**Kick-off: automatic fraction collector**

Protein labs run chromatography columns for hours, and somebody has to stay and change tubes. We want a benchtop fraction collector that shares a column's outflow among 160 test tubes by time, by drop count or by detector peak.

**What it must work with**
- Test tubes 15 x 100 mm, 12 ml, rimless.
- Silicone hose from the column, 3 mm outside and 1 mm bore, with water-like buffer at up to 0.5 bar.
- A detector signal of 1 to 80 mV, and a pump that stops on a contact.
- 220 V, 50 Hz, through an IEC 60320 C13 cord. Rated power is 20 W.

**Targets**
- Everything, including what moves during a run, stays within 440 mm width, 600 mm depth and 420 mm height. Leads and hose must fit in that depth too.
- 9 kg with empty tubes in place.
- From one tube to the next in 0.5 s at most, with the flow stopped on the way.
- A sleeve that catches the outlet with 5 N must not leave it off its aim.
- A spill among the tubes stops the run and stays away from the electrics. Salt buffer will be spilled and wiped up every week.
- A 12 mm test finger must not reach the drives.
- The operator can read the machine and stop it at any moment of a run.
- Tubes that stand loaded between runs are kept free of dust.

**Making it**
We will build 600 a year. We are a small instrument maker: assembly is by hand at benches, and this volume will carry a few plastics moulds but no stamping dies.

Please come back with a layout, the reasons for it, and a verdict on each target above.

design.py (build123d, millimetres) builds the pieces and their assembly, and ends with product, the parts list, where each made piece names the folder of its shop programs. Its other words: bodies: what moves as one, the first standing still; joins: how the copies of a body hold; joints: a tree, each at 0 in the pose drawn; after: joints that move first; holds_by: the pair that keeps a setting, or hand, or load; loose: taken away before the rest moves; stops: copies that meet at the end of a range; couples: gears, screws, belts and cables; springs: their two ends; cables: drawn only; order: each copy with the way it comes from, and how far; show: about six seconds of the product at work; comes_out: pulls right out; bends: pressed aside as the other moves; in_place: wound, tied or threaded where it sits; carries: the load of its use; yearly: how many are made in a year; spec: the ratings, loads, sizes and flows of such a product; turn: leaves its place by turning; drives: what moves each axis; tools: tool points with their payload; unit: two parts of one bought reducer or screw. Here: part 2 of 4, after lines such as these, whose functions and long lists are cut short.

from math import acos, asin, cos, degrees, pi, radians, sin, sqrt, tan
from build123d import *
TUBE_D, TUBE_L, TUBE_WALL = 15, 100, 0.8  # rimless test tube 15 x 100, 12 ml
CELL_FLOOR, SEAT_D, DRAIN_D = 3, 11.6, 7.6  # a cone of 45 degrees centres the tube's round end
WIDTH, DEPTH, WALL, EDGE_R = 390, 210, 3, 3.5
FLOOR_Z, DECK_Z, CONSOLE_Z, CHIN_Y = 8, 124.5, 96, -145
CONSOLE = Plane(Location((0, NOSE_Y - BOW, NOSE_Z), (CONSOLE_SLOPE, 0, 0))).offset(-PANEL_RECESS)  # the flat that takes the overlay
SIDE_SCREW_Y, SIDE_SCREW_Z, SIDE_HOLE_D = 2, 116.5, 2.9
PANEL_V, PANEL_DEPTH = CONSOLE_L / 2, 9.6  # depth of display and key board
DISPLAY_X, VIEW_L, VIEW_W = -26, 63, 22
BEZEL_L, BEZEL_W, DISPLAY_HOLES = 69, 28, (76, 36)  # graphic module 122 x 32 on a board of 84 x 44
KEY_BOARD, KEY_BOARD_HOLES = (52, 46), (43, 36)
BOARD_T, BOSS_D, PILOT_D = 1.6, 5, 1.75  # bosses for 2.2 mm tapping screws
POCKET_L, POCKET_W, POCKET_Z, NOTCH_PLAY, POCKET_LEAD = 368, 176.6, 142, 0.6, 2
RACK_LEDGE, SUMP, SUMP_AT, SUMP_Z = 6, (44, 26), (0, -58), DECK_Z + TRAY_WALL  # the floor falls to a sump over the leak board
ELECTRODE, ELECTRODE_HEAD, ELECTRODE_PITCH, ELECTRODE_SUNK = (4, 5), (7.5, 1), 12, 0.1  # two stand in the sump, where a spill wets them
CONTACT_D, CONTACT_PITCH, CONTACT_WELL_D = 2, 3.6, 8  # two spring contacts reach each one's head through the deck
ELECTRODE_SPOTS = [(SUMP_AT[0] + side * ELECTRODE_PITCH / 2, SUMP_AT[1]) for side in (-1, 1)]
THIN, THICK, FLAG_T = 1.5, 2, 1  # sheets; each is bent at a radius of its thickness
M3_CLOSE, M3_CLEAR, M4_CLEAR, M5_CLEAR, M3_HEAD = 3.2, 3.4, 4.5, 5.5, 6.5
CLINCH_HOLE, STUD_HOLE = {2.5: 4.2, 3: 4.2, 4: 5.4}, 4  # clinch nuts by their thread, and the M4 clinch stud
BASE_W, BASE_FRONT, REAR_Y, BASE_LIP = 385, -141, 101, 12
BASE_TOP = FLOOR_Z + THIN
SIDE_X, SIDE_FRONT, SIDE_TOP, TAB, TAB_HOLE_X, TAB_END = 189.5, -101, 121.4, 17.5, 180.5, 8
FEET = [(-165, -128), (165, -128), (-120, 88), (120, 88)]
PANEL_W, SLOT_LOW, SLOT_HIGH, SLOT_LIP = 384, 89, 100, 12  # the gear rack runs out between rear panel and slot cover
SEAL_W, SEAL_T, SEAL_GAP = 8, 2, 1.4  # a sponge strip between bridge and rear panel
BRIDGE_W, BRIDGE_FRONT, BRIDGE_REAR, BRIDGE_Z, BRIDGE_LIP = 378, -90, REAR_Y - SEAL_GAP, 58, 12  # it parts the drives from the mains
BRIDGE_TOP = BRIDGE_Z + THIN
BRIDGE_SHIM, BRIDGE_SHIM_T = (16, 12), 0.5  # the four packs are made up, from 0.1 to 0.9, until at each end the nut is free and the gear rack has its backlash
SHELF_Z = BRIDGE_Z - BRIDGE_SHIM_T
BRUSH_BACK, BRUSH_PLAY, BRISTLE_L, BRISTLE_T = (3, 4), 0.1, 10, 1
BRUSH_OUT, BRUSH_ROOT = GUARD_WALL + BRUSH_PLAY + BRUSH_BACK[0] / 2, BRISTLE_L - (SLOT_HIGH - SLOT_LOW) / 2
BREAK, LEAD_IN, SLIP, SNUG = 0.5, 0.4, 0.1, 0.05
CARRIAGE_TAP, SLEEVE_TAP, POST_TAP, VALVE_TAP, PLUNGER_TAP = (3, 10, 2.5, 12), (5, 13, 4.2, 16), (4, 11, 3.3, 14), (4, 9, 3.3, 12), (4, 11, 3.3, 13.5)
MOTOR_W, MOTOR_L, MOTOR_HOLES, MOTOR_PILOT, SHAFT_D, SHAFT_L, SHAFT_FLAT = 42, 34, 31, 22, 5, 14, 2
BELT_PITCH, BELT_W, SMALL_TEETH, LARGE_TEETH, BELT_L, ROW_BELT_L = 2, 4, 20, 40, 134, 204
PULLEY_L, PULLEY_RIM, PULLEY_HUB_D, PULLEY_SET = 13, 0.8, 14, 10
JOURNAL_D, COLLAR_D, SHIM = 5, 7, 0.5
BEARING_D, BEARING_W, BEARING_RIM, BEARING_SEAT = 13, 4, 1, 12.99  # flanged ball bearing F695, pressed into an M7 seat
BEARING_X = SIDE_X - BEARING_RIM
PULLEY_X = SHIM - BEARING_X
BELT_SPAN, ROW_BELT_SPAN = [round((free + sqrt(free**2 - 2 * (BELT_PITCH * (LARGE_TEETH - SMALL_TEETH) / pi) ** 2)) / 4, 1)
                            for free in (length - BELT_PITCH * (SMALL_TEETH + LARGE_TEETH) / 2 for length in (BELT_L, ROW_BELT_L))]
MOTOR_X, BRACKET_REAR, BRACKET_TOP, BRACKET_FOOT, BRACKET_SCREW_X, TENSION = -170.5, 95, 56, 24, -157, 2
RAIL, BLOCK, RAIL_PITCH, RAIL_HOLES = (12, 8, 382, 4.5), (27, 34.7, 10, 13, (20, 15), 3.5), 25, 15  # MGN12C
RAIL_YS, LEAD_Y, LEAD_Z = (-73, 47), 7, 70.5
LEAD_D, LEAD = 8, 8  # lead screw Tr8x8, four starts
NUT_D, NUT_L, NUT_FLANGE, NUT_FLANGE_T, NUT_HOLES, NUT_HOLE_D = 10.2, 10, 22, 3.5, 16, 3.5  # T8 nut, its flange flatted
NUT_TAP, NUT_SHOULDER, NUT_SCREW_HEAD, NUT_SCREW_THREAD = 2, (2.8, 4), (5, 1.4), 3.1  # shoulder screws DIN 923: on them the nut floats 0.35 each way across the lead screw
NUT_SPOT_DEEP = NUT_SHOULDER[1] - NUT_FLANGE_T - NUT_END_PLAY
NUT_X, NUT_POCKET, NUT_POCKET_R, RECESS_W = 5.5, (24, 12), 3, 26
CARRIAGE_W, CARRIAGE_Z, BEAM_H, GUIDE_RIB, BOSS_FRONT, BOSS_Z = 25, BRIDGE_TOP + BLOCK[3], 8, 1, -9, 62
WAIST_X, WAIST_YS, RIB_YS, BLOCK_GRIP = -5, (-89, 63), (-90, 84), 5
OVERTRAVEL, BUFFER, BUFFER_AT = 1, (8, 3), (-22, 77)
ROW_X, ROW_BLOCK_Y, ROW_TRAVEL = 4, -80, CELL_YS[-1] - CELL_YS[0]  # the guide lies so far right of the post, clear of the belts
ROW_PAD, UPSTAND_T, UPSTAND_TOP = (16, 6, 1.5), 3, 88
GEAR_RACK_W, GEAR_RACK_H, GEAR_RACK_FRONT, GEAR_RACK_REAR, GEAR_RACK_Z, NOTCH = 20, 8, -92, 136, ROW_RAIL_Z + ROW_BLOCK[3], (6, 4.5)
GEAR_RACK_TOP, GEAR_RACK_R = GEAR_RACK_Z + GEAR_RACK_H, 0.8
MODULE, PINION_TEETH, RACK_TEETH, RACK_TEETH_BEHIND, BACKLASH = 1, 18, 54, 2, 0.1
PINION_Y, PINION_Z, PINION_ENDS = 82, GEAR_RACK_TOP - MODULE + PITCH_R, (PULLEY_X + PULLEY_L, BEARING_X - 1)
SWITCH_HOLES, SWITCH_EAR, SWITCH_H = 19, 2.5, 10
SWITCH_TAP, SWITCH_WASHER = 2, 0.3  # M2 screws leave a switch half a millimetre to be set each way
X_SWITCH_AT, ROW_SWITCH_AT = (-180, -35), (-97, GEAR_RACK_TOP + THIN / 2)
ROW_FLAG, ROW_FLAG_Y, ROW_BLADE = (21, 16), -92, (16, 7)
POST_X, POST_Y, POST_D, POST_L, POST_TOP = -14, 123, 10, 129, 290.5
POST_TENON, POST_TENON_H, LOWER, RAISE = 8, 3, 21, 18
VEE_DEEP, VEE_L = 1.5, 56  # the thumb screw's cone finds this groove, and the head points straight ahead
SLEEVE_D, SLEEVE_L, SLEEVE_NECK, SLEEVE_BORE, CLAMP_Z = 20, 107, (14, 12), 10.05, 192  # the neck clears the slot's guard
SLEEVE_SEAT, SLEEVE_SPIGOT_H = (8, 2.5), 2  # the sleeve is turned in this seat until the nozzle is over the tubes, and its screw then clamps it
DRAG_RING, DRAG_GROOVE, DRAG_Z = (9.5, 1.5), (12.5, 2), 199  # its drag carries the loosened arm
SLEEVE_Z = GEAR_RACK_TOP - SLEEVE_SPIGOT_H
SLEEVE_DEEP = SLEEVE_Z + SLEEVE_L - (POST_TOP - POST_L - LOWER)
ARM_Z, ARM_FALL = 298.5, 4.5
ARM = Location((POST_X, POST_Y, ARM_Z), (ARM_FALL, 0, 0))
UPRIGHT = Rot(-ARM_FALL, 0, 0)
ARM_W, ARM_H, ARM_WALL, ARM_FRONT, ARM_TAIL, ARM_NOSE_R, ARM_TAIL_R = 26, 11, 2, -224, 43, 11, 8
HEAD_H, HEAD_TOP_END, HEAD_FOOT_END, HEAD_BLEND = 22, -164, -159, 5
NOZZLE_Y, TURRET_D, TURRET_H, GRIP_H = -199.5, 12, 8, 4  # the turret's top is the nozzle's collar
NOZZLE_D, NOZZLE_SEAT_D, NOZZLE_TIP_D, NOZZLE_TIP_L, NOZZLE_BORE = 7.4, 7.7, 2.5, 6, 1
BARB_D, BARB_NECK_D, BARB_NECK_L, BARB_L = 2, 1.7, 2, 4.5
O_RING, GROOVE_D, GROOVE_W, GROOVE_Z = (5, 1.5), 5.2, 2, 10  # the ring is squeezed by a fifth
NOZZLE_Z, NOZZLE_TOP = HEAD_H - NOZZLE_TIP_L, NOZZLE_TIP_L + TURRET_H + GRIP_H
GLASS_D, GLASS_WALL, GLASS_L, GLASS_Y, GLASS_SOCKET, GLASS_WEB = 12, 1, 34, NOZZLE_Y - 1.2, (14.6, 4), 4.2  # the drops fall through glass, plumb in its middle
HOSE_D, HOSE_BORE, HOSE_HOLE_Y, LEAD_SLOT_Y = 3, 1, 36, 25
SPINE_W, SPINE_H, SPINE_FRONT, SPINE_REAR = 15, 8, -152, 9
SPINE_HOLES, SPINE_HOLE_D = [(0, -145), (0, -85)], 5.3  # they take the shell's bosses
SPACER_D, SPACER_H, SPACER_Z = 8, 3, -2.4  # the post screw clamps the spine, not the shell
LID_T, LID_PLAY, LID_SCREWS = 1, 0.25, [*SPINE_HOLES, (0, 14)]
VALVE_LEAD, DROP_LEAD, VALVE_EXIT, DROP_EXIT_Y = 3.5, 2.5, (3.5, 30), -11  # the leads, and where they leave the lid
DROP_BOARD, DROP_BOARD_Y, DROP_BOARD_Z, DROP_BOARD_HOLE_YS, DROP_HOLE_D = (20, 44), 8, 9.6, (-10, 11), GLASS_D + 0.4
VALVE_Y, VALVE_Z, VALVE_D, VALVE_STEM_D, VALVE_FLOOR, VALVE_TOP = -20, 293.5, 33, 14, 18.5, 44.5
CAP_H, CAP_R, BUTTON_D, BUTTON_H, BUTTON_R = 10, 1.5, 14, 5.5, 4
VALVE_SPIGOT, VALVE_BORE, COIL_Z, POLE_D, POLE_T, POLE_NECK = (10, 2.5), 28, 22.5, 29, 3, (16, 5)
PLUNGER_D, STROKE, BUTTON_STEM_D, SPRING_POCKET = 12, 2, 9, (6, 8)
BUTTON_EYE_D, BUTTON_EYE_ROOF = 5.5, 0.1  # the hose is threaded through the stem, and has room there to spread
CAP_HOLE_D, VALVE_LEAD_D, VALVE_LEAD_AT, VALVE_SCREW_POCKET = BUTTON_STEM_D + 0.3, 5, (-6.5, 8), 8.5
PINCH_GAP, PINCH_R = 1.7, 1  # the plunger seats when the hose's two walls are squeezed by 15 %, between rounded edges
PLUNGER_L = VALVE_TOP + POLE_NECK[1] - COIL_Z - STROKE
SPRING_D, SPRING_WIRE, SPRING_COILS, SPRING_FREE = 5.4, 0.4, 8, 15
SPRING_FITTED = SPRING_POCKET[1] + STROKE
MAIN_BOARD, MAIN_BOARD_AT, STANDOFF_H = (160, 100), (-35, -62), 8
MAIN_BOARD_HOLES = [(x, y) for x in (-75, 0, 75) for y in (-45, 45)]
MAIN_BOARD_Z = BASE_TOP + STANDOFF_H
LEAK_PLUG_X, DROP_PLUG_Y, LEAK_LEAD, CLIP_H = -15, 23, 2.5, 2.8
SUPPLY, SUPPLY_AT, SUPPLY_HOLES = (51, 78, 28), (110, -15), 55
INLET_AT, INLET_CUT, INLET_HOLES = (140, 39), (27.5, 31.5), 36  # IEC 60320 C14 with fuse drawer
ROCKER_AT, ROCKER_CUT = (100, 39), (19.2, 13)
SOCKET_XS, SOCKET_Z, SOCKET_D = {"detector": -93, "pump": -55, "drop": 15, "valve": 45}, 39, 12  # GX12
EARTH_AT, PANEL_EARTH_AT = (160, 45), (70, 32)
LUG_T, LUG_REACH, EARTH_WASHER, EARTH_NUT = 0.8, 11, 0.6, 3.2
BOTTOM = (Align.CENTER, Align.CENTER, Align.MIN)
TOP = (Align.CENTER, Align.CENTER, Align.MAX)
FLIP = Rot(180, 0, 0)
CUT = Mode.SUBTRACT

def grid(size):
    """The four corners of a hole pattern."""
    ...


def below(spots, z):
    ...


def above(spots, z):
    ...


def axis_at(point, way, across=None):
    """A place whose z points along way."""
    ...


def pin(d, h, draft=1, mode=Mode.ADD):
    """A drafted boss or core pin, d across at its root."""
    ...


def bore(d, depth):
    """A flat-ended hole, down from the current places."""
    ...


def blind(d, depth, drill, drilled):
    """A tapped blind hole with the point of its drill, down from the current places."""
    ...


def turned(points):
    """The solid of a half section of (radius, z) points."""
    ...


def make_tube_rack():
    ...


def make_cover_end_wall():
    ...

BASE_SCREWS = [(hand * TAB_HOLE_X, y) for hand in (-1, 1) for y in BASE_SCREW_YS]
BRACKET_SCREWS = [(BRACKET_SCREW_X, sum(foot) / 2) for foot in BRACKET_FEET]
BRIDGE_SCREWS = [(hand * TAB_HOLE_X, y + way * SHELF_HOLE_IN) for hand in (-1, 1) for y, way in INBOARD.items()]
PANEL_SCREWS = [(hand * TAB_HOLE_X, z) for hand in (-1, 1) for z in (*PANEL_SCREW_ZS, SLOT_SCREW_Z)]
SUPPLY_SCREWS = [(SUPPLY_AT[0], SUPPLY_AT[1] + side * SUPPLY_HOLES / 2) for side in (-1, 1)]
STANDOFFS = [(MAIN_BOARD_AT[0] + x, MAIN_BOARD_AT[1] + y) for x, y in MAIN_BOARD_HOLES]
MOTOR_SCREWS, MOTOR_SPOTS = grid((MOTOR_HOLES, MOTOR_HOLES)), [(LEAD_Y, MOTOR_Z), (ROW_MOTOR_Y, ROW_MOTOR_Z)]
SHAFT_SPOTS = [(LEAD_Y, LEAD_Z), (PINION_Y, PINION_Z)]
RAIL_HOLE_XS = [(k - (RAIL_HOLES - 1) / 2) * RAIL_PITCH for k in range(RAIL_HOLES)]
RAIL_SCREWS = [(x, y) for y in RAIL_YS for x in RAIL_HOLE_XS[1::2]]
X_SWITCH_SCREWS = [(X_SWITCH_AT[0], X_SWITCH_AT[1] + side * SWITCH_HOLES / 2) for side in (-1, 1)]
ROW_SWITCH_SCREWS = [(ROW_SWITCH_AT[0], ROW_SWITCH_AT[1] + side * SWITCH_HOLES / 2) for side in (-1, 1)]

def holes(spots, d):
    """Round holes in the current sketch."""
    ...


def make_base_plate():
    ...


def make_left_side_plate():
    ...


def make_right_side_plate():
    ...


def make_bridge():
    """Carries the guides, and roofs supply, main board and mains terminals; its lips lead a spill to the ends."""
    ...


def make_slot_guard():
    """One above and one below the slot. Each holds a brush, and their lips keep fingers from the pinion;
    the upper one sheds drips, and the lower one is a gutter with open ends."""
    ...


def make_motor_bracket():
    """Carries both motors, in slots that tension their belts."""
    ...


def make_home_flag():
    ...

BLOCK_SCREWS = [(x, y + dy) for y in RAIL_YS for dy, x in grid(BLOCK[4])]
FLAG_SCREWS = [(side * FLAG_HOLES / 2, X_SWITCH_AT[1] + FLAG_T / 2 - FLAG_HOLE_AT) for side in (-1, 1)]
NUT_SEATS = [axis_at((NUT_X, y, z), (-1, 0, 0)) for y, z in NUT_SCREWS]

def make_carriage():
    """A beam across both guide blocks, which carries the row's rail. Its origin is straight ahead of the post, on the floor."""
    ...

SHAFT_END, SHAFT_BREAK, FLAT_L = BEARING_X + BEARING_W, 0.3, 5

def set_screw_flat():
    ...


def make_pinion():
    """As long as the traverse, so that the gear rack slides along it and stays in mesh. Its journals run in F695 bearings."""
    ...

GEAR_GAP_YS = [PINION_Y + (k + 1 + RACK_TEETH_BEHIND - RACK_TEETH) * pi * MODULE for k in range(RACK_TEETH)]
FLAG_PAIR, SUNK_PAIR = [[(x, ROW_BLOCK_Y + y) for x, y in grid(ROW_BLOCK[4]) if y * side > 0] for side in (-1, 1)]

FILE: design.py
def make_gear_rack():
    """The boom that carries the post out of the rear slot; two of its screws lie under the teeth's roots."""
    lean, gap = tan(radians(20)), (pi * MODULE / 2 + BACKLASH) / 2
    with BuildPart() as part:
        with Locations((0, (GEAR_RACK_FRONT + GEAR_RACK_REAR) / 2, GEAR_RACK_Z)):
            Box(GEAR_RACK_W, GEAR_RACK_REAR - GEAR_RACK_FRONT, GEAR_RACK_H, align=BOTTOM)
        fillet(part.edges().filter_by(Axis.Y), GEAR_RACK_R)
        with BuildSketch(Plane.YZ):
            with Locations(*[(y, GEAR_RACK_TOP - MODULE) for y in GEAR_GAP_YS]):
                Polygon(*[(side * (gap + z * lean), z) for z, side in ((1.25 * MODULE, -1), (-1.25 * MODULE, -1), (-1.25 * MODULE, 1), (1.25 * MODULE, 1))], align=None)
        extrude(amount=GEAR_RACK_W, both=True, mode=CUT)
        with Locations(*[(x, y, GEAR_RACK_TOP) for x, y in FLAG_PAIR + SUNK_PAIR]):
            bore(M3_CLOSE, GEAR_RACK_H)
        with BuildSketch(Plane.XY.offset(GEAR_RACK_TOP)):
            for x, y in SUNK_PAIR:
                SlotCenterPoint((2 * x, y), (x, y), NOTCH[0])
        extrude(amount=-NOTCH[1], mode=CUT)
        # Seat of the sleeve
        with Locations((-ROW_X, POST_Y, GEAR_RACK_TOP)):
            CounterSinkHole(SLEEVE_SEAT[0] / 2, SLEEVE_SEAT[0] / 2 + LEAD_IN, SLEEVE_SEAT[1], 90)
            bore(M5_CLEAR, GEAR_RACK_H)
    return part.part


def make_row_flag():
    """Its blade enters the switch when the traverse is at home."""
    with BuildPart() as part:
        with BuildSketch() as sketch:
            with Locations((0, ROW_FLAG_Y)):
                Rectangle(*ROW_FLAG)
            with Locations((0, ROW_FLAG_Y - ROW_FLAG[1] / 2)):
                Rectangle(*ROW_BLADE, align=(Align.MAX, Align.MIN))
            fillet(sketch.vertices(), 1)
            holes(FLAG_PAIR, M3_CLOSE)
        extrude(amount=THIN)
    return part.part


# ---------------------------------------------------------------- post and arm

CLAMP_HOLE = axis_at((0, SLEEVE_D / 2, CLAMP_Z - SLEEVE_Z), (0, 1, 0))


def sleeve_foot():
    """The outline of spigot, clamping shoulder and neck."""
    spigot, neck, top = (SLEEVE_SEAT[0] - SNUG) / 2, SLEEVE_NECK[0] / 2, SLEEVE_SPIGOT_H + SLEEVE_NECK[1]
    return [(spigot - LEAD_IN, 0), (spigot, LEAD_IN), (spigot, SLEEVE_SPIGOT_H), (neck, SLEEVE_SPIGOT_H), (neck, top), (SLEEVE_D / 2, top + SLEEVE_D / 2 - neck)]


def make_sleeve():
    with BuildPart() as part:
        add(turned([(0, 0), *sleeve_foot(), (SLEEVE_D / 2, SLEEVE_L), (0, SLEEVE_L)]))
        with Locations((0, 0, SLEEVE_L)):
            bore(SLEEVE_BORE, SLEEVE_DEEP)
        chamfer(part.edges().group_by(Axis.Z)[-1], BREAK)
        with Locations((0, 0, DRAG_Z - SLEEVE_Z)):
            Cylinder(DRAG_GROOVE[0] / 2, DRAG_GROOVE[1], mode=CUT)
        with Locations(FLIP):
            blind(*SLEEVE_TAP)
        with Locations(CLAMP_HOLE):
            bore(4, SLEEVE_D / 2)
    return part.part


def make_post():
    with BuildPart() as part:
        Cylinder(POST_D / 2, POST_L, align=BOTTOM)
        chamfer(part.edges().filter_by(GeomType.CIRCLE), BREAK)
        with Locations((0, 0, POST_L)):
            blind(*POST_TAP)
        # The tenon's two flats
        with Locations(*[(0, side * (POST_TENON + POST_D) / 2, POST_L) for side in (-1, 1)]):
            Box(POST_D, POST_D, POST_TENON_H, align=TOP, mode=CUT)
        # The V-groove in the back, with the round end of its cutter
        with BuildSketch(Plane.XZ.offset(-POST_D / 2)):
            SlotCenterToCenter(2 * VEE_L, 2 * VEE_DEEP, rotation=90)
        extrude(amount=VEE_DEEP - 0.02, taper=45, mode=CUT)
    return part.part


def arm_plan(inset):
    with BuildSketch() as sketch:
        with Locations((0, (ARM_FRONT + ARM_TAIL) / 2)):
            Rectangle(ARM_W - 2 * inset, ARM_TAIL - ARM_FRONT - 2 * inset)
        fillet(sketch.vertices().group_by(Axis.Y)[0], ARM_NOSE_R - inset)
        fillet(sketch.vertices().group_by(Axis.Y)[-1], ARM_TAIL_R - inset)
    return sketch.sketch


def arm_body(inset=0):
    """The arm's skin, or with an inset the room in it."""
    with BuildPart() as part:
        extrude(arm_plan(inset).moved(Pos(0, 0, -ARM_H)), amount=ARM_H + HEAD_H + 5, taper=1)
        with BuildSketch(Plane.YZ) as side:
            Polygon((ARM_FRONT - 5, -ARM_H - 5), (ARM_TAIL + 5, -ARM_H - 5), (ARM_TAIL + 5, -inset), (HEAD_FOOT_END - inset * 0.8, -inset),
                    (HEAD_TOP_END - inset * 0.8, HEAD_H - inset), (ARM_FRONT - 5, HEAD_H - inset), align=None)
            fillet(side.vertices().sort_by_distance((HEAD_FOOT_END, 0))[0], HEAD_BLEND + inset)
            fillet(side.vertices().sort_by_distance((HEAD_TOP_END, HEAD_H))[0], 2.5 - inset / 2)
        extrude(amount=ARM_W, both=True, mode=Mode.INTERSECT)
        crown = [f for f in part.faces() if f.normal_at().Z > 0.1]
        fillet([e for f in crown for e in f.edges() if sum(e in g.edges() for g in crown) == 1], 1.8 - inset / 2)
    return part.part


def arm_skin():
    with BuildPart() as part:
        add(arm_body())
        with Locations((0, NOZZLE_Y, HEAD_H)):
            pin(TURRET_D + 0.2, TURRET_H)
        fillet(part.edges().group_by(Axis.Z)[-1], 0.8)
        # The nozzle drops into this seat from above, and stands on its collar
        with Locations(Pos(0, NOZZLE_Y, HEAD_H + TURRET_H) * FLIP):
            pin(NOZZLE_SEAT_D, TURRET_H, 0.55, CUT)
            pin(NOZZLE_SEAT_D + 2 * LEAD_IN, 1, 25, CUT)
    return part.part


VALVE_HOLE_Y = VALVE_Y / cos(radians(ARM_FALL))


def make_arm_shell():
    with BuildPart() as part:
        add(arm_skin())
        add(arm_body(ARM_WALL), mode=CUT)
        # The way for the nozzle's tip, and the socket for the drop tube, with webs to the drop board's bosses
        with Locations((0, NOZZLE_Y, HEAD_H - ARM_WALL)):
            pin(NOZZLE_SEAT_D, ARM_WALL, 2.2, CUT)
        with BuildSketch(Plane.XY.offset(HEAD_H - ARM_WALL)):
            with Locations((0, GLASS_Y + DROP_BOARD_HOLE_YS[0])):
                Rectangle(GLASS_WEB, DROP_BOARD_HOLE_YS[1] - DROP_BOARD_HOLE_YS[0], align=(Align.CENTER, Align.MIN))
        extrude(amount=-GLASS_SOCKET[1], taper=1)
        with Locations(Pos(0, GLASS_Y, HEAD_H - ARM_WALL) * FLIP):
            pin(*GLASS_SOCKET)
            pin(GLASS_D + 0.15, GLASS_SOCKET[1], -1, CUT)
        # Holes for the valve's stem, the post screw's spacer, the valve's lead and the hose
        with BuildSketch(Plane.XY.offset(-ARM_WALL)):
            with Locations((0, VALVE_HOLE_Y + 0.1)):
                Circle(VALVE_STEM_D / 2 + 0.4)
            Circle(SPACER_D / 2 + 0.45)
            with Locations((0, LEAD_SLOT_Y)):
                SlotOverall(11, 5, rotation=90)
            with Locations((0, HOSE_HOLE_Y)):
                Circle(HOSE_D / 2 + 0.4)
        extrude(amount=2 * ARM_WALL, taper=1, mode=CUT)
        # Bosses for the lid and the drop board
        for ceiling, end, spots in ((-ARM_WALL, LID_T - ARM_H, LID_SCREWS), (HEAD_H - ARM_WALL, DROP_BOARD_Z, [(0, GLASS_Y + y) for y in DROP_BOARD_HOLE_YS])):
            with Locations(*[Pos(x, y, ceiling) * FLIP for x, y in spots]):
                pin(BOSS_D, ceiling - end)
            with Locations(*[(x, y, end) for x, y in spots]):
                pin(PILOT_D, ceiling - end, 0.5, CUT)
    return part.part


def make_arm_lid():
    """Closes the shell round the spine."""
    with BuildPart() as part:
        with BuildSketch(Plane.XY.offset(-ARM_H)):
            add(arm_plan(ARM_WALL + LID_PLAY))
            holes(LID_SCREWS, 2.6)
            holes([(0, GLASS_Y)], GLASS_D + 0.6)
            holes([(0, -0.8)], POST_D + 1)
            holes([(0, HOSE_HOLE_Y)], HOSE_D + 0.8)
            with Locations(VALVE_EXIT):
                SlotOverall(6, VALVE_LEAD + 0.8, rotation=90, mode=CUT)
            with Locations((ARM_W / 2 - ARM_WALL, DROP_EXIT_Y)):
                RectangleRounded(7.4, 14, 1.5, mode=CUT)
        extrude(amount=LID_T)
    return part.part


VALVE_SEAT, POST_SEAT = VALVE_Z - ARM_Z, POST_TOP - ARM_Z
VALVE_SCREW_SEAT = VALVE_SEAT - 4


def make_arm_spine():
    """Carries valve and head on the post."""
    with BuildPart() as part:
        with Locations((0, (SPINE_FRONT + SPINE_REAR) / 2, -ARM_WALL)):
            Box(SPINE_W, SPINE_REAR - SPINE_FRONT, SPINE_H, align=TOP)
        with Locations(*SPINE_HOLES):
            bore(SPINE_HOLE_D, ARM_H)
        with Locations(UPRIGHT):
            bore(SPACER_D + 0.5, -SPACER_Z)
            with Locations((0, 0, POST_SEAT)):
                Box(SPINE_W, POST_TENON + SNUG, SPINE_H, align=TOP, mode=CUT)
            with Locations((0, VALVE_Y, 0)):
                bore(VALVE_SPIGOT[0] + SLIP, -VALVE_SEAT)
            with Locations((0, VALVE_Y, VALVE_SCREW_SEAT)):
                bore(VALVE_SCREW_POCKET, SPINE_H)
            with Locations((0, 0), (0, VALVE_Y)):
                bore(M4_CLEAR, 3 * SPINE_H)
    return part.part


def nozzle_ends():
    """The outline from the tip to the collar, and from the collar to the end of the hose barb."""
    r, collar, tip, barb, under = NOZZLE_D / 2, TURRET_D / 2, NOZZLE_TIP_D / 2, BARB_D / 2, NOZZLE_TOP - GRIP_H
    return ([(tip - 0.4, 0), (tip, 0.8), (tip, NOZZLE_TIP_L), (r - LEAD_IN, NOZZLE_TIP_L), (r, NOZZLE_TIP_L + LEAD_IN), (r, under), (collar - BREAK, under), (collar, under + BREAK)],
            [(collar, NOZZLE_TOP - BREAK), (collar - BREAK, NOZZLE_TOP), (barb, NOZZLE_TOP), (barb, NOZZLE_TOP + BARB_NECK_L), (barb - 0.25, NOZZLE_TOP + BARB_L)])


def make_nozzle():
    """It pulls out by its collar, to be cleaned."""
    lower, upper = nozzle_ends()
    with BuildPart() as part:
        add(turned([(NOZZLE_BORE / 2, 0), *lower, *upper, (NOZZLE_BORE / 2, NOZZLE_TOP + BARB_L)]))
        for d, z, width in ((GROOVE_D, GROOVE_Z - GROOVE_W / 2, GROOVE_W), (BARB_NECK_D, NOZZLE_TOP, BARB_NECK_L)):
            with Locations((0, 0, z)):
                add(ring(NOZZLE_D + 1, d, width), mode=CUT)
    return part.part


# ---------------------------------------------------------------- valve

def valve_shell_outline():
    (d, h), stem, r = VALVE_SPIGOT, VALVE_STEM_D / 2, VALVE_D / 2
    return [(d / 2 - 0.4, 0), (d / 2, 0.4), (d / 2, h), (stem, h), (stem, VALVE_FLOOR), (r - 0.5, VALVE_FLOOR), (r, VALVE_FLOOR + 0.5), (r, VALVE_TOP)]


def valve_shell_bore():
    r, seat = POLE_D / 2, VALVE_TOP - POLE_T
    return [(r + 0.4, VALVE_TOP), (r, VALVE_TOP - 0.4), (r, seat), (VALVE_BORE / 2, seat), (VALVE_BORE / 2, COIL_Z)]


def make_valve_shell():
    with BuildPart() as part:
        add(turned([(0, 0), *valve_shell_outline(), *valve_shell_bore(), (0, COIL_Z)]))
        with Locations(FLIP):
            blind(*VALVE_TAP)
        with Locations((*VALVE_LEAD_AT, COIL_Z)):
            bore(VALVE_LEAD_D, COIL_Z - VALVE_FLOOR)
    return part.part


def pole_outline():
    r, neck, top = POLE_D / 2 - 0.025, POLE_NECK[0] / 2 + 0.04, POLE_T + POLE_NECK[1]
    return [(r - 0.4, 0), (r, 0.4), (r, POLE_T), (neck, POLE_T), (neck, top - 0.8), (neck - 0.4, top)]


def make_valve_pole():
    """Closes the magnetic circuit and guides the plunger. The rim has play for retaining compound, and the neck is knurled for the cap."""
    r, top = PLUNGER_D / 2 + SLIP, POLE_T + POLE_NECK[1]
    return turned([(r, LEAD_IN), (r + LEAD_IN, 0), *pole_outline(), (r, top)])


def make_valve_cap():
    with BuildPart() as part:
        Cylinder(VALVE_D / 2, CAP_H, align=BOTTOM)
        fillet(part.edges().sort_by(Axis.Z)[-1], CAP_R)
        with Locations(FLIP):
            bore(*POLE_NECK)
        chamfer(part.edges().group_by(Axis.Z)[0].sort_by(SortBy.RADIUS)[0], LEAD_IN)
        Hole(CAP_HOLE_D / 2)
        fillet(part.edges().group_by(Axis.Z)[-1].sort_by(SortBy.RADIUS)[0], PINCH_R)
    return part.part


def make_plunger():
    with BuildPart() as part:
        Cylinder(PLUNGER_D / 2, PLUNGER_L, align=BOTTOM)
        chamfer(part.edges().filter_by(GeomType.CIRCLE), BREAK)
        with Locations(FLIP):
            bore(*SPRING_POCKET)
        with Locations((0, 0, PLUNGER_L)):
            blind(*PLUNGER_TAP)
    return part.part


BUTTON_GAP = PINCH_GAP + STROKE
BUTTON_NECK = CAP_H - POLE_NECK[1] + BUTTON_GAP
BUTTON_EYE = axis_at((0, BUTTON_STEM_D / 2, -BUTTON_EYE_ROOF - BUTTON_EYE_D / 2), (0, 1, 0))
BUTTON_THREAD, BUTTON_RELIEF = 9.5, (3, 1.5)


def make_button():
    """Its origin is the underside of the head, which pinches the hose on both sides of the stem."""
    r, stem, end = BUTTON_D / 2, BUTTON_STEM_D / 2, -BUTTON_NECK - BUTTON_THREAD
    major, minor, relief = PLUNGER_TAP[0] / 2, BUTTON_RELIEF[0] / 2, -BUTTON_NECK - BUTTON_RELIEF[1]
    with BuildPart() as part:
        with BuildSketch(Plane.XZ) as section:
            Polygon((0, end), (major - BREAK, end), (major, end + BREAK), (major, relief), (minor, relief), (minor, -BUTTON_NECK), (stem, -BUTTON_NECK),
                    (stem, 0), (r, 0), (r, BUTTON_H), (0, BUTTON_H), align=None)
            fillet(section.vertices().sort_by_distance((r, BUTTON_H))[0], BUTTON_R)
            fillet(section.vertices().sort_by_distance((r, 0))[0], PINCH_R)
        revolve(axis=Axis.Z)
        with Locations(BUTTON_EYE):
            bore(BUTTON_EYE_D, BUTTON_STEM_D)
    return part.part


def make_valve_spring():
    return ring(SPRING_D, SPRING_D - 2 * SPRING_WIRE, SPRING_FITTED)


# ---------------------------------------------------------------- boards

def board(size, mounts=(), d=0, centre=(0, 0), corner=2, opening=0):
    with BuildPart() as part:
        with BuildSketch():
            with Locations(centre):
                RectangleRounded(*size, corner)
            if mounts:
                holes(mounts, d)
            if opening:
                Circle(opening / 2, mode=CUT)
        extrude(amount=BOARD_T)
    return part.part


def make_main_board():
    return board(MAIN_BOARD, MAIN_BOARD_HOLES, 3.2)


def make_key_board():
    return board(KEY_BOARD, grid(KEY_BOARD_HOLES), 2.7)


def make_drop_board():
    return board(DROP_BOARD, [(0, y) for y in DROP_BOARD_HOLE_YS], 2.7, (0, DROP_BOARD_Y), opening=DROP_HOLE_D)


def make_leak_board():
    return board(SUMP)


# ---------------------------------------------------------------- bought parts

def ring(d, bore_d, h):
    with BuildPart() as part:
        Cylinder(d / 2, h, align=BOTTOM)
        Hole(bore_d / 2)
    return part.part


HEADS = {"ISO7380": {2.5: (4.7, 1.4), 3: (5.7, 1.65), 4: (7.6, 2.2)}, "ISO7045": {2: (4, 1.6), 3: (5.6, 2.4), 4: (8, 3.1)}, "ISO4762": {3: (5.5, 3), 5: (8.5, 5)}, "TAPPING": {2.2: (4.2, 1.8)}}


def make_screw(name):
    """A standard screw by its name, such as ISO7380 M3x6."""
    kind, size = name.split()
    d, length = map(float, size.lstrip("M").split("x"))
    r, point = d / 2, (0.2, 1.76) if kind == "TAPPING" else (0.38 * d, 0.12 * d)
    shank = [(0, -length), (point[0], -length), (r, point[1] - length), (r, 0)]
    if kind == "ISO4026":
        head, h = [(0, 0)], 0
    else:
        across, h = HEADS[kind][d]
        shoulder, crown = {"ISO7380": ([(0.5, 0.15), (0.455, 0.4)], 0.2), "ISO4762": ([(0.5, 0.9)], 0.45)}.get(kind, ([(0.5, 0.45), (0.43, 0.8)], 0.29))
        head = [(across / 2, 0), *[(across * a, h * b) for a, b in shoulder], (across * crown, h), (0, h)]
    with BuildPart() as part:
        add(turned(shank + head))
        with BuildSketch(Plane.XY.offset(h)):
            if kind in ("ISO7045", "TAPPING"):
                Rectangle(0.9 * d, 0.2 * d)
                Rectangle(0.2 * d, 0.9 * d)
            else:
                RegularPolygon({"ISO4762": 0.41, "ISO7380": 0.31, "ISO4026": 0.25}[kind] * d, 6, major_radius=False)
        extrude(amount=-0.55 * (h or d), mode=CUT)
    return part.part


def make_nut(across, d, h):
    with BuildPart() as part:
        with BuildSketch():
            RegularPolygon(across / 2, 6, major_radius=False)
            Circle(d / 2, mode=CUT)
        extrude(amount=h)
    return part.part


def make_clinch_nut(m):
    r, h, shank = (3.95, 2, CLINCH_HOLE[m] / 2) if m == 4 else (3.15, 1.5, CLINCH_HOLE[m] / 2)
    return turned([(m / 2, -0.9), (shank, -0.9), (shank, 0), (r, 0), (r, h), (m / 2, h)])


def make_o_ring(size):
    with BuildPart() as part:
        Torus(sum(size) / 2, size[1] / 2)
    return part.part


def make_nut_screw():
    """Its origin is where the shoulder seats."""
    (shoulder_d, shoulder_l), (head_d, head_h), r = NUT_SHOULDER, NUT_SCREW_HEAD, NUT_TAP / 2
    with BuildPart() as part:
        add(turned([(0, -NUT_SCREW_THREAD), (r - 0.2, -NUT_SCREW_THREAD), (r, 0.2 - NUT_SCREW_THREAD), (r, 0), (shoulder_d / 2, 0), (shoulder_d / 2, shoulder_l),
                    (head_d / 2, shoulder_l), (head_d / 2, shoulder_l + head_h), (0, shoulder_l + head_h)]))
        with Locations((0, 0, shoulder_l + head_h)):
            Box(head_d, 0.5, head_h / 2, align=TOP, mode=CUT)
    return part.part


def make_bridge_shim():
    """Its slot opens toward -x, so that it slides in past the slackened screw. The leaves are drawn as one"""
    length, width = BRIDGE_SHIM
    with BuildPart() as part:
        with BuildSketch():
            with Locations(((length - width) / 2, 0)):
                RectangleRounded(length, width, 1)
            SlotCenterPoint((-width, 0), (0, 0), M3_CLEAR, mode=CUT)
        extrude(amount=BRIDGE_SHIM_T)
    return part.part


def make_bridge_seal():
    """Stuck on the bridge's rear lip, and drawn at its free thickness."""
    with BuildPart() as part:
        Box(BRIDGE_W, SEAL_T, SEAL_W, align=(Align.CENTER, Align.MIN, Align.MAX))
    return part.part


def make_slot_brush():
    """The bristles rise from z = 0. They are drawn as one blade, less those that the gear rack bends aside"""
    with BuildPart() as part:
        Box(PANEL_W, *BRUSH_BACK, align=TOP)
        fillet(part.edges().filter_by(Axis.X), 0.3)
        Box(PANEL_W, BRISTLE_T, BRISTLE_L, align=BOTTOM)
        with Locations((POST_X + ROW_X, 0, BRISTLE_L)):
            Box(GEAR_RACK_W, BRISTLE_T, GEAR_RACK_H, mode=CUT)
    return part.part


def make_electrode():
    """Its origin is where the head bears."""
    (d, length), (head_d, head_h) = ELECTRODE, ELECTRODE_HEAD
    return turned([(0, -head_h), (head_d / 2, -head_h), (head_d / 2, 0), (d / 2, 0), (d / 2, length - LEAD_IN), (d / 2 - LEAD_IN, length), (0, length)])


def make_contact_pin():
    """Drawn with its plunger pushed in to the working height"""
    high = WALL + ELECTRODE_SUNK
    return turned([(0, 0), (CONTACT_D / 2, 0), (CONTACT_D / 2, 0.4), (0.75, 0.4), (0.75, high - 0.6), (0.45, high - 0.6), (0.45, high - 0.2), (0.25, high), (0, high)])


def make_row_pad():
    with BuildPart() as part:
        Box(*ROW_PAD, align=BOTTOM)
    return part.part


def make_lead_clip():
    """It is stuck on at z = 0; the lead runs along y."""
    with BuildPart() as part:
        Box(10, 10, 1, align=BOTTOM)
        with BuildSketch(Plane.XZ):
            with Locations((0, CLIP_H)):
                Circle(CLIP_H - 0.5)
                Circle(LEAK_LEAD / 2 + 0.1, mode=CUT)
        extrude(amount=2.5, both=True)
    return part.part


def make_cable_tie(d):
    """Drawn tight round a lead that runs along z, with its tail cut off."""
    with BuildPart() as part:
        with BuildSketch():
            Circle(d / 2 + 0.9)
            with Locations((d / 2 + 2, 0)):
                Rectangle(3.4, 3.4)
            Circle(d / 2 + 0.05, mode=CUT)
        extrude(amount=1.25, both=True)
    return part.part


def make_grommet():
    r, bore_r, deep = VALVE_LEAD_D / 2 + 0.1, VALVE_LEAD / 2 + 0.05, COIL_Z - VALVE_FLOOR
    return turned([(bore_r, -1), (r + 0.6, -1), (r + 0.6, 0), (r, 0), (r, deep - 0.5), (bore_r, deep - 0.5)])


def make_test_tube():
    r = TUBE_D / 2
    with BuildPart() as part:
        with BuildSketch(Plane.XZ):
            with BuildLine():
                RadiusArc((0, 0), (r, r), -r)
                Polyline((r, r), (r, TUBE_L), (r - TUBE_WALL, TUBE_L), (r - TUBE_WALL, r))
                RadiusArc((r - TUBE_WALL, r), (0, TUBE_WALL), r - TUBE_WALL)
                Line((0, TUBE_WALL), (0, 0))
            make_face()
        revolve(axis=Axis.Z)
    return part.part


def make_stepper():
    with BuildPart() as part:
        Box(MOTOR_W, MOTOR_W, MOTOR_L, align=TOP)
        chamfer(part.edges().filter_by(Axis.Z), 4)
        Cylinder(MOTOR_PILOT / 2, THICK, align=BOTTOM)
        with Locations((0, MOTOR_W / 2, -MOTOR_L + 5)):
            Box(16, 10, 9)  # keyed socket
        with Locations(*MOTOR_SCREWS):
            bore(3, 5)
        Hole(SHAFT_D / 2 + 0.03)
        with Locations((0, 0, -7)):
            bore(26, MOTOR_L - 14)
    return part.part


def make_stepper_rotor():
    with BuildPart() as part:
        with Locations((0, 0, SHAFT_L)):
            Cylinder(SHAFT_D / 2, SHAFT_L + MOTOR_L - 1, align=TOP)
        chamfer(part.edges().sort_by(Axis.Z)[-1], 0.3)
        with Locations((0, 0, -7.1)):
            Cylinder(12.8, MOTOR_L - 14.2, align=TOP)
        with Locations((SHAFT_FLAT, 0, 3)):
            Box(2, SHAFT_D, SHAFT_L, align=(Align.MIN, Align.CENTER, Align.MIN), mode=CUT)
    return part.part


def pulley_r(teeth):
    return teeth * BELT_PITCH / pi / 2 - 0.254


def make_pulley(teeth):
    r, face = pulley_r(teeth), BELT_W + 1
    with BuildPart() as part:
        with BuildSketch(Plane.XY.offset(PULLEY_RIM)):
            Circle(r)
            with PolarLocations(r - 0.2, teeth):
                Circle(0.55, mode=CUT)
        extrude(amount=face)
        with Locations((0, 0, 0), (0, 0, PULLEY_RIM + face)):
            Cylinder(round(r + 2), PULLEY_RIM, align=BOTTOM)
        with Locations((0, 0, PULLEY_L)):
            Cylinder(PULLEY_HUB_D / 2, PULLEY_L - face - 2 * PULLEY_RIM, align=TOP)
        Hole(SHAFT_D / 2 + 0.01)
        with Locations(axis_at((PULLEY_HUB_D / 2, 0, PULLEY_SET), (1, 0, 0))):
            bore(3, PULLEY_HUB_D / 2)
    return part.part


def make_belt(span):
    """Drawn as its backing; the small pulley is at the origin."""
    with BuildPart() as part:
        for more, mode in ((0.8, Mode.ADD), (0, CUT)):
            small, large = pulley_r(SMALL_TEETH) + more, pulley_r(LARGE_TEETH) + more
            s = (large - small) / span
            c = sqrt(1 - s * s)
            with BuildSketch(Plane.XY.offset(PULLEY_RIM + 0.5)):
                with BuildLine():
                    ThreePointArc((small * s, -small * c), (small, 0), (small * s, small * c))
                    ThreePointArc((large * s - span, large * c), (-span - large, 0), (large * s - span, -large * c))
                    for side in (-1, 1):
                        Line((small * s, side * small * c), (large * s - span, side * large * c))
                make_face()
            extrude(amount=BELT_W, dir=(0, 0, 1), mode=mode)
    return part.part


def make_lead_screw():
    end, r, j, left, c = SHAFT_END, LEAD_D / 2, JOURNAL_D / 2, PULLEY_X + PULLEY_L, SHAFT_BREAK
    with BuildPart() as part:
        add(turned([(0, -end), (j - c, -end), (j, c - end), (j, left), (r - BREAK, left), (r, left + BREAK),
                    (r, BEARING_X - BREAK), (r - BREAK, BEARING_X), (j, BEARING_X), (j, end - c), (j - c, end), (0, end)]))
        set_screw_flat()
    return part.part

def make_lead_nut():
    with BuildPart() as part:
        with BuildSketch():
            Circle(NUT_FLANGE / 2)
            Rectangle(NUT_D, NUT_FLANGE, mode=Mode.INTERSECT)
            holes([(0, -NUT_HOLES / 2), (0, NUT_HOLES / 2)], NUT_HOLE_D)
        extrude(amount=NUT_FLANGE_T)
        Cylinder(NUT_D / 2, NUT_L - NUT_FLANGE_T, align=TOP)
        Hole(LEAD_D / 2 + 0.04)
    return part.part


def make_bearing_outer():
    r = BEARING_D / 2
    return turned([(5.2, 0), (r + 1, 0), (r + 1, BEARING_RIM), (r, BEARING_RIM), (r, BEARING_W - 0.3), (r - 0.3, BEARING_W), (5.2, BEARING_W),
                   (5.2, BEARING_W - 0.3), (3.83, BEARING_W - 0.3), (3.83, 0.3), (5.2, 0.3)])


def guide_section(rail, play):
    width, height = rail[:2]
    with BuildSketch() as sketch:
        Rectangle(width + 2 * play, height + play, align=(Align.CENTER, Align.MIN))
        with Locations((-width / 2, height - 2.5), (width / 2, height - 2.5)):
            Rectangle(2 - 2 * play, 2 - 2 * play, mode=CUT)
    return sketch.sketch


def make_rail(rail, spots):
    """It stands on z = 0, along y."""
    _, height, length, sunk = rail
    with BuildPart() as part:
        with BuildSketch(Plane.XZ):
            add(guide_section(rail, 0))
        extrude(amount=length / 2, both=True)
        with Locations(*[(0, y, height) for y in spots]):
            CounterBoreHole(1.75, 3, sunk)
    return part.part


def make_block(rail, block):
    """Its origin is on the foot of its rail."""
    width, length, height, top, pattern, deep = block
    with BuildPart() as part:
        with Locations((0, 0, top)):
            Box(width, length, height, align=TOP)
        with BuildSketch(Plane.XZ):
            add(guide_section(rail, 0.02))
        extrude(amount=length, both=True, mode=CUT)
        with Locations(*[(x, y, top) for x, y in grid(pattern)]):
            bore(3, deep)
    return part.part


def make_home_switch():
    with BuildPart() as part:
        with BuildSketch():
            SlotOverall(SWITCH_HOLES + 6, 6)
            holes([(-SWITCH_HOLES / 2, 0), (SWITCH_HOLES / 2, 0)], 3.2)
        extrude(amount=SWITCH_EAR)
        Box(12.5, 6, SWITCH_H, align=BOTTOM)
        with Locations((0, 0, SWITCH_H)):
            Box(5, 6, 7, align=TOP, mode=CUT)
    return part.part


def make_foot():
    return turned([(2.25, 0), (2.25, -4), (5, -4), (5, -FLOOR_Z), (8.5, -FLOOR_Z), (10, 0)])


def make_display_module():
    with BuildPart() as part:
        with BuildSketch():
            Rectangle(84, 44)
            holes(grid(DISPLAY_HOLES), 2.6)
        extrude(amount=-BOARD_T)
        with Locations((0, 17, -BOARD_T)):
            Box(33, 8, 9, align=TOP)  # keyed 20-way header
        Box(BEZEL_L, BEZEL_W, PANEL_DEPTH - 0.2, align=BOTTOM)
        with Locations((0, 0, PANEL_DEPTH)):
            Box(VIEW_L - 3, VIEW_W - 3, 3, align=TOP, mode=CUT)
    return part.part


def make_display_glass():
    with BuildPart() as part:
        with Locations((0, 0, PANEL_DEPTH - 3)):
            Box(VIEW_L - 3, VIEW_W - 3, 2.4, align=BOTTOM)
    return part.part


def make_supply():
    """The terminal strip is at its +y end."""
    with BuildPart() as part:
        Box(*SUPPLY, align=BOTTOM)
        with Locations((0, SUPPLY[1] / 2 + 7, 3)):
            Box(42, 14, 13, align=BOTTOM)
        with Locations((0, 0, SUPPLY[2])), GridLocations(6, 6, 7, 11):
            bore(3.5, 0.8)
        with Locations(*[Pos(0, side * SUPPLY_HOLES / 2, 0) * FLIP for side in (-1, 1)]):
            bore(3, 4)
    return part.part


def make_inlet():
    """It faces +z, with the panel's face at z = 0."""
    with BuildPart() as part:
        with BuildSketch():
            RectangleRounded(INLET_HOLES + 8, 35, 4)
            holes([(-INLET_HOLES / 2, 0), (INLET_HOLES / 2, 0)], 3.3)
        extrude(amount=3)
        with BuildSketch():
            RectangleRounded(INLET_CUT[0] - 0.5, INLET_CUT[1] - 0.5, 1.5)
        extrude(amount=-18)
        with BuildSketch(Plane.XY.offset(3)):
            Polygon((-12.2, -2.5), (12.2, -2.5), (12.2, 9), (7.4, 13.8), (-7.4, 13.8), (-12.2, 9), align=None)
        extrude(amount=-17, mode=CUT)
        with Locations((0, -10, 3)):
            Box(22, 8, 0.6, align=BOTTOM)  # fuse drawer
        with Locations((-7, 3.5, -14), (7, 3.5, -14), (0, 7.5, -14)):
            Box(2, 4, 14, align=BOTTOM)
        with Locations((-7, 3.5, -18), (7, 3.5, -18), (0, 11, -18)):
            Box(0.8, 4.8, 7, align=TOP)
    return part.part


def make_rocker():
    half = ROCKER_CUT[0] / 2 - 0.1
    with BuildPart() as part:
        Box(21, 15, 2, align=BOTTOM)
        Box(2 * half, ROCKER_CUT[1] - 0.2, 12, align=TOP)
        with BuildSketch(Plane.XZ):
            Polygon((-8, 2), (8, 2), (8, 5), (0, 3), (-8, 3), align=None)
            for side in (-1, 1):
                Polygon((side * half, -THIN), (side * (half + 0.5), -THIN), (side * half, -7), align=None)  # catch
        extrude(amount=5, both=True)
        with Locations(*[(x, y, -12) for x, y in grid((10, 7))]):
            Box(0.8, 4.8, 6, align=TOP)
    return part.part


def make_socket():
    r = SOCKET_D / 2
    return turned([(0, -13), (4, -13), (4, -8), (r, -8), (r, 0), (7.5, 0), (7.5, 1.5), (r, 1.5), (r, 7), (4.5, 7), (4.5, 0), (0, 0)])


def make_plug():
    return turned([(0, 0), (4.5, 0), (4.5, 7.5), (6, 7.5), (6, 2), (7.5, 2), (7.5, 11), (6, 11), (6, 24), (4, 30), (0, 30)])


def make_earth_lug():
    with BuildPart() as part:
        with BuildSketch():
            Circle(4)
            Rectangle(4, 14, align=(Align.CENTER, Align.MIN))
            Circle(2.15, mode=CUT)
        extrude(amount=LUG_T)
        with Locations((0, LUG_REACH, 0)):
            Box(4, 6, 4, align=BOTTOM)
    return part.part


def make_thumb_screw():
    """The apex of its cone point is at the origin."""
    with BuildPart() as part:
        add(turned([(0, 0.4), (0.4, 0.4), (2, 2), (2, 10.4), (4, 10.4), (4, 14.4), (7.5, 14.4), (8, 14.9), (8, 17.4), (7.5, 17.9), (0, 17.9)]))
        with PolarLocations(8.1, 30), Locations((0, 0, 14.4)):
            Cylinder(0.45, 3.5, align=BOTTOM, mode=CUT)
    return part.part


def on_arm(x, y, z):
    return (ARM * Pos(x, y, z)).position


HOSE_Z = VALVE_Z + VALVE_TOP + CAP_H + BUTTON_GAP - BUTTON_EYE_ROOF - HOSE_D / 2  # drawn at the top of its play in the eye
HOSE_PATH = [on_arm(0, NOZZLE_Y, NOZZLE_Z + NOZZLE_TOP), on_arm(0, NOZZLE_Y, 47), on_arm(0, NOZZLE_Y + 15, 55.5),
             Vector(POST_X, POST_Y + VALVE_Y - 22, HOSE_Z), Vector(POST_X, POST_Y + VALVE_Y + 12, HOSE_Z),
             on_arm(0, HOSE_HOLE_Y, 47), on_arm(0, HOSE_HOLE_Y, -ARM_H - 14)]


def make_hose():
    """It runs on to the column, and is drawn only as far as the arm's tail"""
    start = Plane(HOSE_PATH[0], z_dir=HOSE_PATH[1] - HOSE_PATH[0])
    with BuildPart() as part:
        with BuildLine() as path:
            FilletPolyline(*HOSE_PATH, radius=(14, 28, 25, 25, 25))
        with BuildSketch(start):
            Circle(HOSE_D / 2)
            Circle(HOSE_BORE / 2, mode=CUT)
        sweep(path=path.wire())
        with Locations(start):
            Cylinder(BARB_NECK_D / 2, BARB_L, align=BOTTOM, mode=CUT)  # stretched over the barb
    return part.part


# All machine screws of the drives, the sleeve and the arm go in with medium thread locker.
SCREWS = {"Foot screw": "ISO7045 M4x8", "Base screw": "ISO7045 M4x6", "Supply screw": "ISO7045 M3x5", "Board screw": "ISO7045 M3x5", "Panel screw": "ISO7045 M3x6",
          "Inlet screw": "ISO7045 M3x8", "Bridge screw": "ISO7380 M3x6", "Switch screw": "ISO7045 M2x5", "Motor screw": "ISO7380 M3x6", "Slot cover screw": "ISO7045 M3x8", "Guard screw": "ISO7045 M3x4",
          "Gear rack screw": "ISO7380 M3x6", "Carriage flag screw": "ISO7380 M3x6", "Row flag screw": "ISO7380 M3x12", "Block screw": "ISO7380 M3x8",
          "Rail screw": "ISO4762 M3x8", "Row rail screw": "ISO4762 M3x8", "Set screw": "ISO4026 M3x5", "Side screw": "ISO7380 M2.5x8", "Sleeve screw": "ISO4762 M5x16",
          "Post screw": "ISO7045 M4x16", "Valve screw": "ISO7380 M4x10", "Console screw": "TAPPING 2.2x6.5", "Lid screw": "TAPPING 2.2x6.5", "Drop board screw": "TAPPING 2.2x6.5"}

# ---------------------------------------------------------------- places

RIGHT, LEFT, BACK, FRONT, UP, DOWN = (1, 0, 0), (-1, 0, 0), (0, 1, 0), (0, -1, 0), (0, 0, 1), (0, 0, -1)
CARRIAGE, GEAR_RACK = Pos(POST_X, 0, 0), Pos(POST_X + ROW_X, 0, 0)
MOTORS = [axis_at((MOTOR_X, y, z), LEFT, DOWN) for y, z in MOTOR_SPOTS]
PULLEYS = [axis_at((PULLEY_X, y, z), RIGHT, UP) for pair in zip(SHAFT_SPOTS, MOTOR_SPOTS) for y, z in pair]  # on lead screw, its motor, pinion, its motor
BEARINGS = [axis_at((hand * BEARING_X, y, z), (hand, 0, 0)) for hand in (-1, 1) for y, z in SHAFT_SPOTS]
VALVE = Pos(POST_X, POST_Y + VALVE_Y, VALVE_Z)
DROP_BOARD_PLACE = ARM * Pos(0, GLASS_Y, DROP_BOARD_Z) * Rot(0, 180, 0)
LEAK_BOARD_PLACE = Pos(*SUMP_AT, DECK_Z - WALL) * Rot(180, 0, 180)
CONTACT_SPOTS = [(x, y + side * CONTACT_PITCH / 2) for x, y in ELECTRODE_SPOTS for side in (-1, 1)]
CLIPS = [Pos(76, -98, DECK_Z - WALL) * FLIP, CONSOLE.location * Pos(76, 48, -WALL) * FLIP]  # they keep the leak board's lead off the carriage
TUBE_Z = POCKET_Z + CELL_FLOOR - SEAT_D / 2 + TUBE_D / 2 * (sqrt(2) - 1)
PANEL_FACE = REAR_Y + THIN
GUARDS = [axis_at((0, PANEL_FACE, z), way, BACK) for z, way in ((SLOT_LOW, LEFT), (SLOT_HIGH, RIGHT))]
BRUSHES = [Pos(0, PANEL_FACE + BRUSH_OUT, SLOT_LOW - BRUSH_ROOT), Pos(0, PANEL_FACE + BRUSH_OUT, SLOT_HIGH + BRUSH_ROOT) * FLIP]
SET_SCREW_TOP = SHAFT_FLAT + 5
SWITCH_SEATS = [Pos(x, y, BRIDGE_TOP + SWITCH_EAR) for x, y in X_SWITCH_SCREWS] + [axis_at((SWITCH_EAR - SIDE_X, y, z), RIGHT) for y, z in ROW_SWITCH_SCREWS]
LEAD_WAY = SPINE_W / 2 + 1.7  # the drop counter's lead lies between spine and shell
VALVE_TIE = ARM * axis_at((VALVE_EXIT[0] - 1.3, VALVE_EXIT[1] - 1.4, -6.5), (0.3, 0.35, -1), (-1, 0, -0.3))  # too thick for the lid's slot
DROP_TIE = ARM * axis_at((LEAD_WAY - 0.9, SPINE_FRONT - 4.5, -6), (0.3, 1, -0.1), (-1, 0.3, 0))  # too thick for the way beside the spine

# An earth stud in the rear panel and one in the base. On each, the wire that comes and the wire that goes on have their own washer and nut.
EARTH_STUDS = [Plane((PANEL_EARTH_AT[0], PANEL_FACE, PANEL_EARTH_AT[1]), RIGHT, FRONT).location, Location((*EARTH_AT, FLOOR_Z))]
EARTH_SEATS = [stud * Location((0, 0, THIN + k * (EARTH_WASHER + LUG_T + EARTH_NUT)), (0, 0, k * turn)) for stud, turn in zip(EARTH_STUDS, (-90, 90)) for k in (0, 1)]


def on_panel(x, z, out=0):
    return axis_at((x, PANEL_FACE + out, z), BACK, LEFT)


if __name__ == "__main__":
    screw = {name: make_screw(size) for name, size in SCREWS.items()}
    tube, tube_rack, end_wall = make_test_tube(), make_tube_rack(), make_cover_end_wall()
    stepper, rotor, rail, block = make_stepper(), make_stepper_rotor(), make_rail(RAIL, RAIL_HOLE_XS), make_block(RAIL, BLOCK)
    small_pulley, large_pulley, shim = make_pulley(SMALL_TEETH), make_pulley(LARGE_TEETH), ring(COLLAR_D, JOURNAL_D + 0.1, SHIM)
    home_switch, foot, socket, plug = make_home_switch(), make_foot(), make_socket(), make_plug()
    bearing_outer, bearing_inner = make_bearing_outer(), ring(7.6, JOURNAL_D, BEARING_W)
    buffer, row_pad, lead_clip = turned([(0, 0), (0, -BUFFER[1]), (BUFFER[0] / 2, -BUFFER[1]), (BUFFER[0] / 2, 0)]), make_row_pad(), make_lead_clip()
    bridge_shim, nut_screw, slot_guard, slot_brush = make_bridge_shim(), make_nut_screw(), make_slot_guard(), make_slot_brush()
    electrode, contact_pin = make_electrode(), make_contact_pin()
    clinch_nut = {m: make_clinch_nut(m) for m in CLINCH_HOLE}
    standoff, socket_nut, inlet_nut, switch_washer = make_nut(5.5, 3, STANDOFF_H), make_nut(15, SOCKET_D, 3), make_nut(5.5, 3, 2.4), ring(5, 2.2, SWITCH_WASHER)
    earth_stud = turned([(0, 0), (2, 0), (2, 11.5), (1.55, 12), (0, 12)])
    earth_washer, earth_lug, earth_nut = ring(8, 4.3, EARTH_WASHER), make_earth_lug(), make_nut(7, 4, EARTH_NUT)
    assembly = Compound(children=[
        Location() * make_base_plate(),  # Base plate-1
        *[place * clinch_nut[4] for place in above(FEET, BASE_TOP) + above(BASE_SCREWS + BRACKET_SCREWS, BASE_TOP + THICK)],  # Clinch nut
        *[place * foot for place in above(FEET, FLOOR_Z)],  # Foot
        *[place * screw["Foot screw"] for place in below(FEET, FLOOR_Z - 4)],  # Foot screw
        *[place * standoff for place in above(STANDOFFS, BASE_TOP)],  # Standoff
        *[place * earth_stud for place in EARTH_STUDS],  # Earth stud
        *[place * earth_washer for place in EARTH_SEATS],  # Earth washer
        *[place * Pos(0, 0, EARTH_WASHER) * earth_lug for place in EARTH_SEATS],  # Earth lug
        *[place * Pos(0, 0, EARTH_WASHER + LUG_T) * earth_nut for place in EARTH_SEATS],  # Earth nut
        Pos(*SUPPLY_AT, BASE_TOP) * make_supply(),  # Power supply-1
        *[place * screw["Supply screw"] for place in below(SUPPLY_SCREWS, FLOOR_Z)],  # Supply screw
        Pos(*MAIN_BOARD_AT, MAIN_BOARD_Z) * make_main_board(),  # Main board-1
        *[place * screw["Board screw"] for place in above(STANDOFFS, MAIN_BOARD_Z + BOARD_T) + below(STANDOFFS, FLOOR_Z)],  # Board screw
        Location() * make_left_side_plate(),  # Left side plate-1
        Location() * make_right_side_plate(),  # Right side plate-1
        *[axis_at((x, REAR_Y - THICK, z), FRONT) * clinch_nut[3] for x, z in PANEL_SCREWS],  # Panel nut
        *[place * clinch_nut[3] for place in below(BRIDGE_SCREWS, SHELF_Z - THICK)],  # Bridge nut
        *[axis_at((hand * SIDE_X, SIDE_SCREW_Y, SIDE_SCREW_Z), (-hand, 0, 0)) * clinch_nut[2.5] for hand in (-1, 1)],  # Side nut
        *[place * screw["Base screw"] for place in below(BASE_SCREWS + BRACKET_SCREWS, FLOOR_Z)],  # Base screw
        *[place * bearing_outer for place in BEARINGS],  # Bearing outer ring
        *[place * bearing_inner for place in BEARINGS],  # Bearing inner ring
        *[axis_at((hand * SIDE_X, *BUFFER_AT), (hand, 0, 0)) * buffer for hand in (-1, 1)],  # Traverse buffer
        Location() * make_motor_bracket(),  # Motor bracket-1
        *[motor * stepper for motor in MOTORS],  # Stepper motor
        *[motor * Rot(0, 0, 180) * rotor for motor in MOTORS],  # Stepper rotor
        *[motor * place * screw["Motor screw"] for motor in MOTORS for place in above(MOTOR_SCREWS, THICK)],  # Motor screw
        axis_at((0, LEAD_Y, LEAD_Z), RIGHT, UP) * make_lead_screw(),  # Lead screw-1
        axis_at((0, PINION_Y, PINION_Z), RIGHT, UP) * make_pinion(),  # Pinion-1
        *[axis_at((PULLEY_X, y, z), LEFT) * shim for y, z in SHAFT_SPOTS],  # Shim
        PULLEYS[0] * small_pulley,  # Screw pulley-1
        PULLEYS[1] * large_pulley,  # Motor pulley-1
        PULLEYS[2] * large_pulley,  # Pinion pulley-1
        PULLEYS[3] * small_pulley,  # Row motor pulley-1
        *[place * axis_at((SET_SCREW_TOP, 0, PULLEY_SET), RIGHT) * screw["Set screw"] for place in PULLEYS],  # Set screw
        PULLEYS[0] * make_belt(BELT_SPAN),  # Belt-1
        axis_at(PULLEYS[3].position, RIGHT, PULLEYS[3].position - PULLEYS[2].position) * make_belt(ROW_BELT_SPAN),  # Row belt-1
        *[Location((x, y, SHELF_Z), (0, 0, 0 if x > 0 else 180)) * bridge_shim for x, y in BRIDGE_SCREWS],  # Bridge shim
        Location() * make_bridge(),  # Bridge-1
        Pos(0, BRIDGE_REAR, BRIDGE_Z + BRIDGE_LIP) * make_bridge_seal(),  # Bridge seal-1
        *[place * screw["Bridge screw"] for place in above(BRIDGE_SCREWS, BRIDGE_TOP)],  # Bridge screw
        *[place * clinch_nut[3] for place in below(RAIL_SCREWS, BRIDGE_Z)],  # Rail nut
        *[Location((0, y, BRIDGE_TOP), (0, 0, 90)) * rail for y in RAIL_YS],  # Guide rail
        *[Location((POST_X, y, BRIDGE_TOP), (0, 0, 90)) * block for y in RAIL_YS],  # Guide block
        *[place * screw["Rail screw"] for place in above(RAIL_SCREWS, BRIDGE_TOP + RAIL[1] - RAIL[3])],  # Rail screw
        Location((*X_SWITCH_AT, BRIDGE_TOP), (0, 0, 90)) * home_switch,  # Home switch-1
        axis_at((-SIDE_X, *ROW_SWITCH_AT), RIGHT, UP) * home_switch,  # Home switch-2
        *[place * switch_washer for place in SWITCH_SEATS],  # Switch washer
        *[place * Pos(0, 0, SWITCH_WASHER) * screw["Switch screw"] for place in SWITCH_SEATS],  # Switch screw
        CARRIAGE * make_carriage(),  # Carriage-1
        *[CARRIAGE * place * screw["Block screw"] for place in above(BLOCK_SCREWS, CARRIAGE_Z + BLOCK_GRIP)],  # Block screw
        CARRIAGE * axis_at((NUT_X, LEAD_Y, LEAD_Z), LEFT, UP) * make_lead_nut(),  # Lead nut-1
        *[CARRIAGE * place * Pos(0, 0, -NUT_SPOT_DEEP) * nut_screw for place in NUT_SEATS],  # Nut screw
        CARRIAGE * axis_at((0, X_SWITCH_AT[1] + FLAG_T / 2, CARRIAGE_Z), DOWN, FRONT) * make_home_flag(),  # Home flag-1
        *[CARRIAGE * place * screw["Carriage flag screw"] for place in below(FLAG_SCREWS, CARRIAGE_Z - FLAG_T)],  # Carriage flag screw
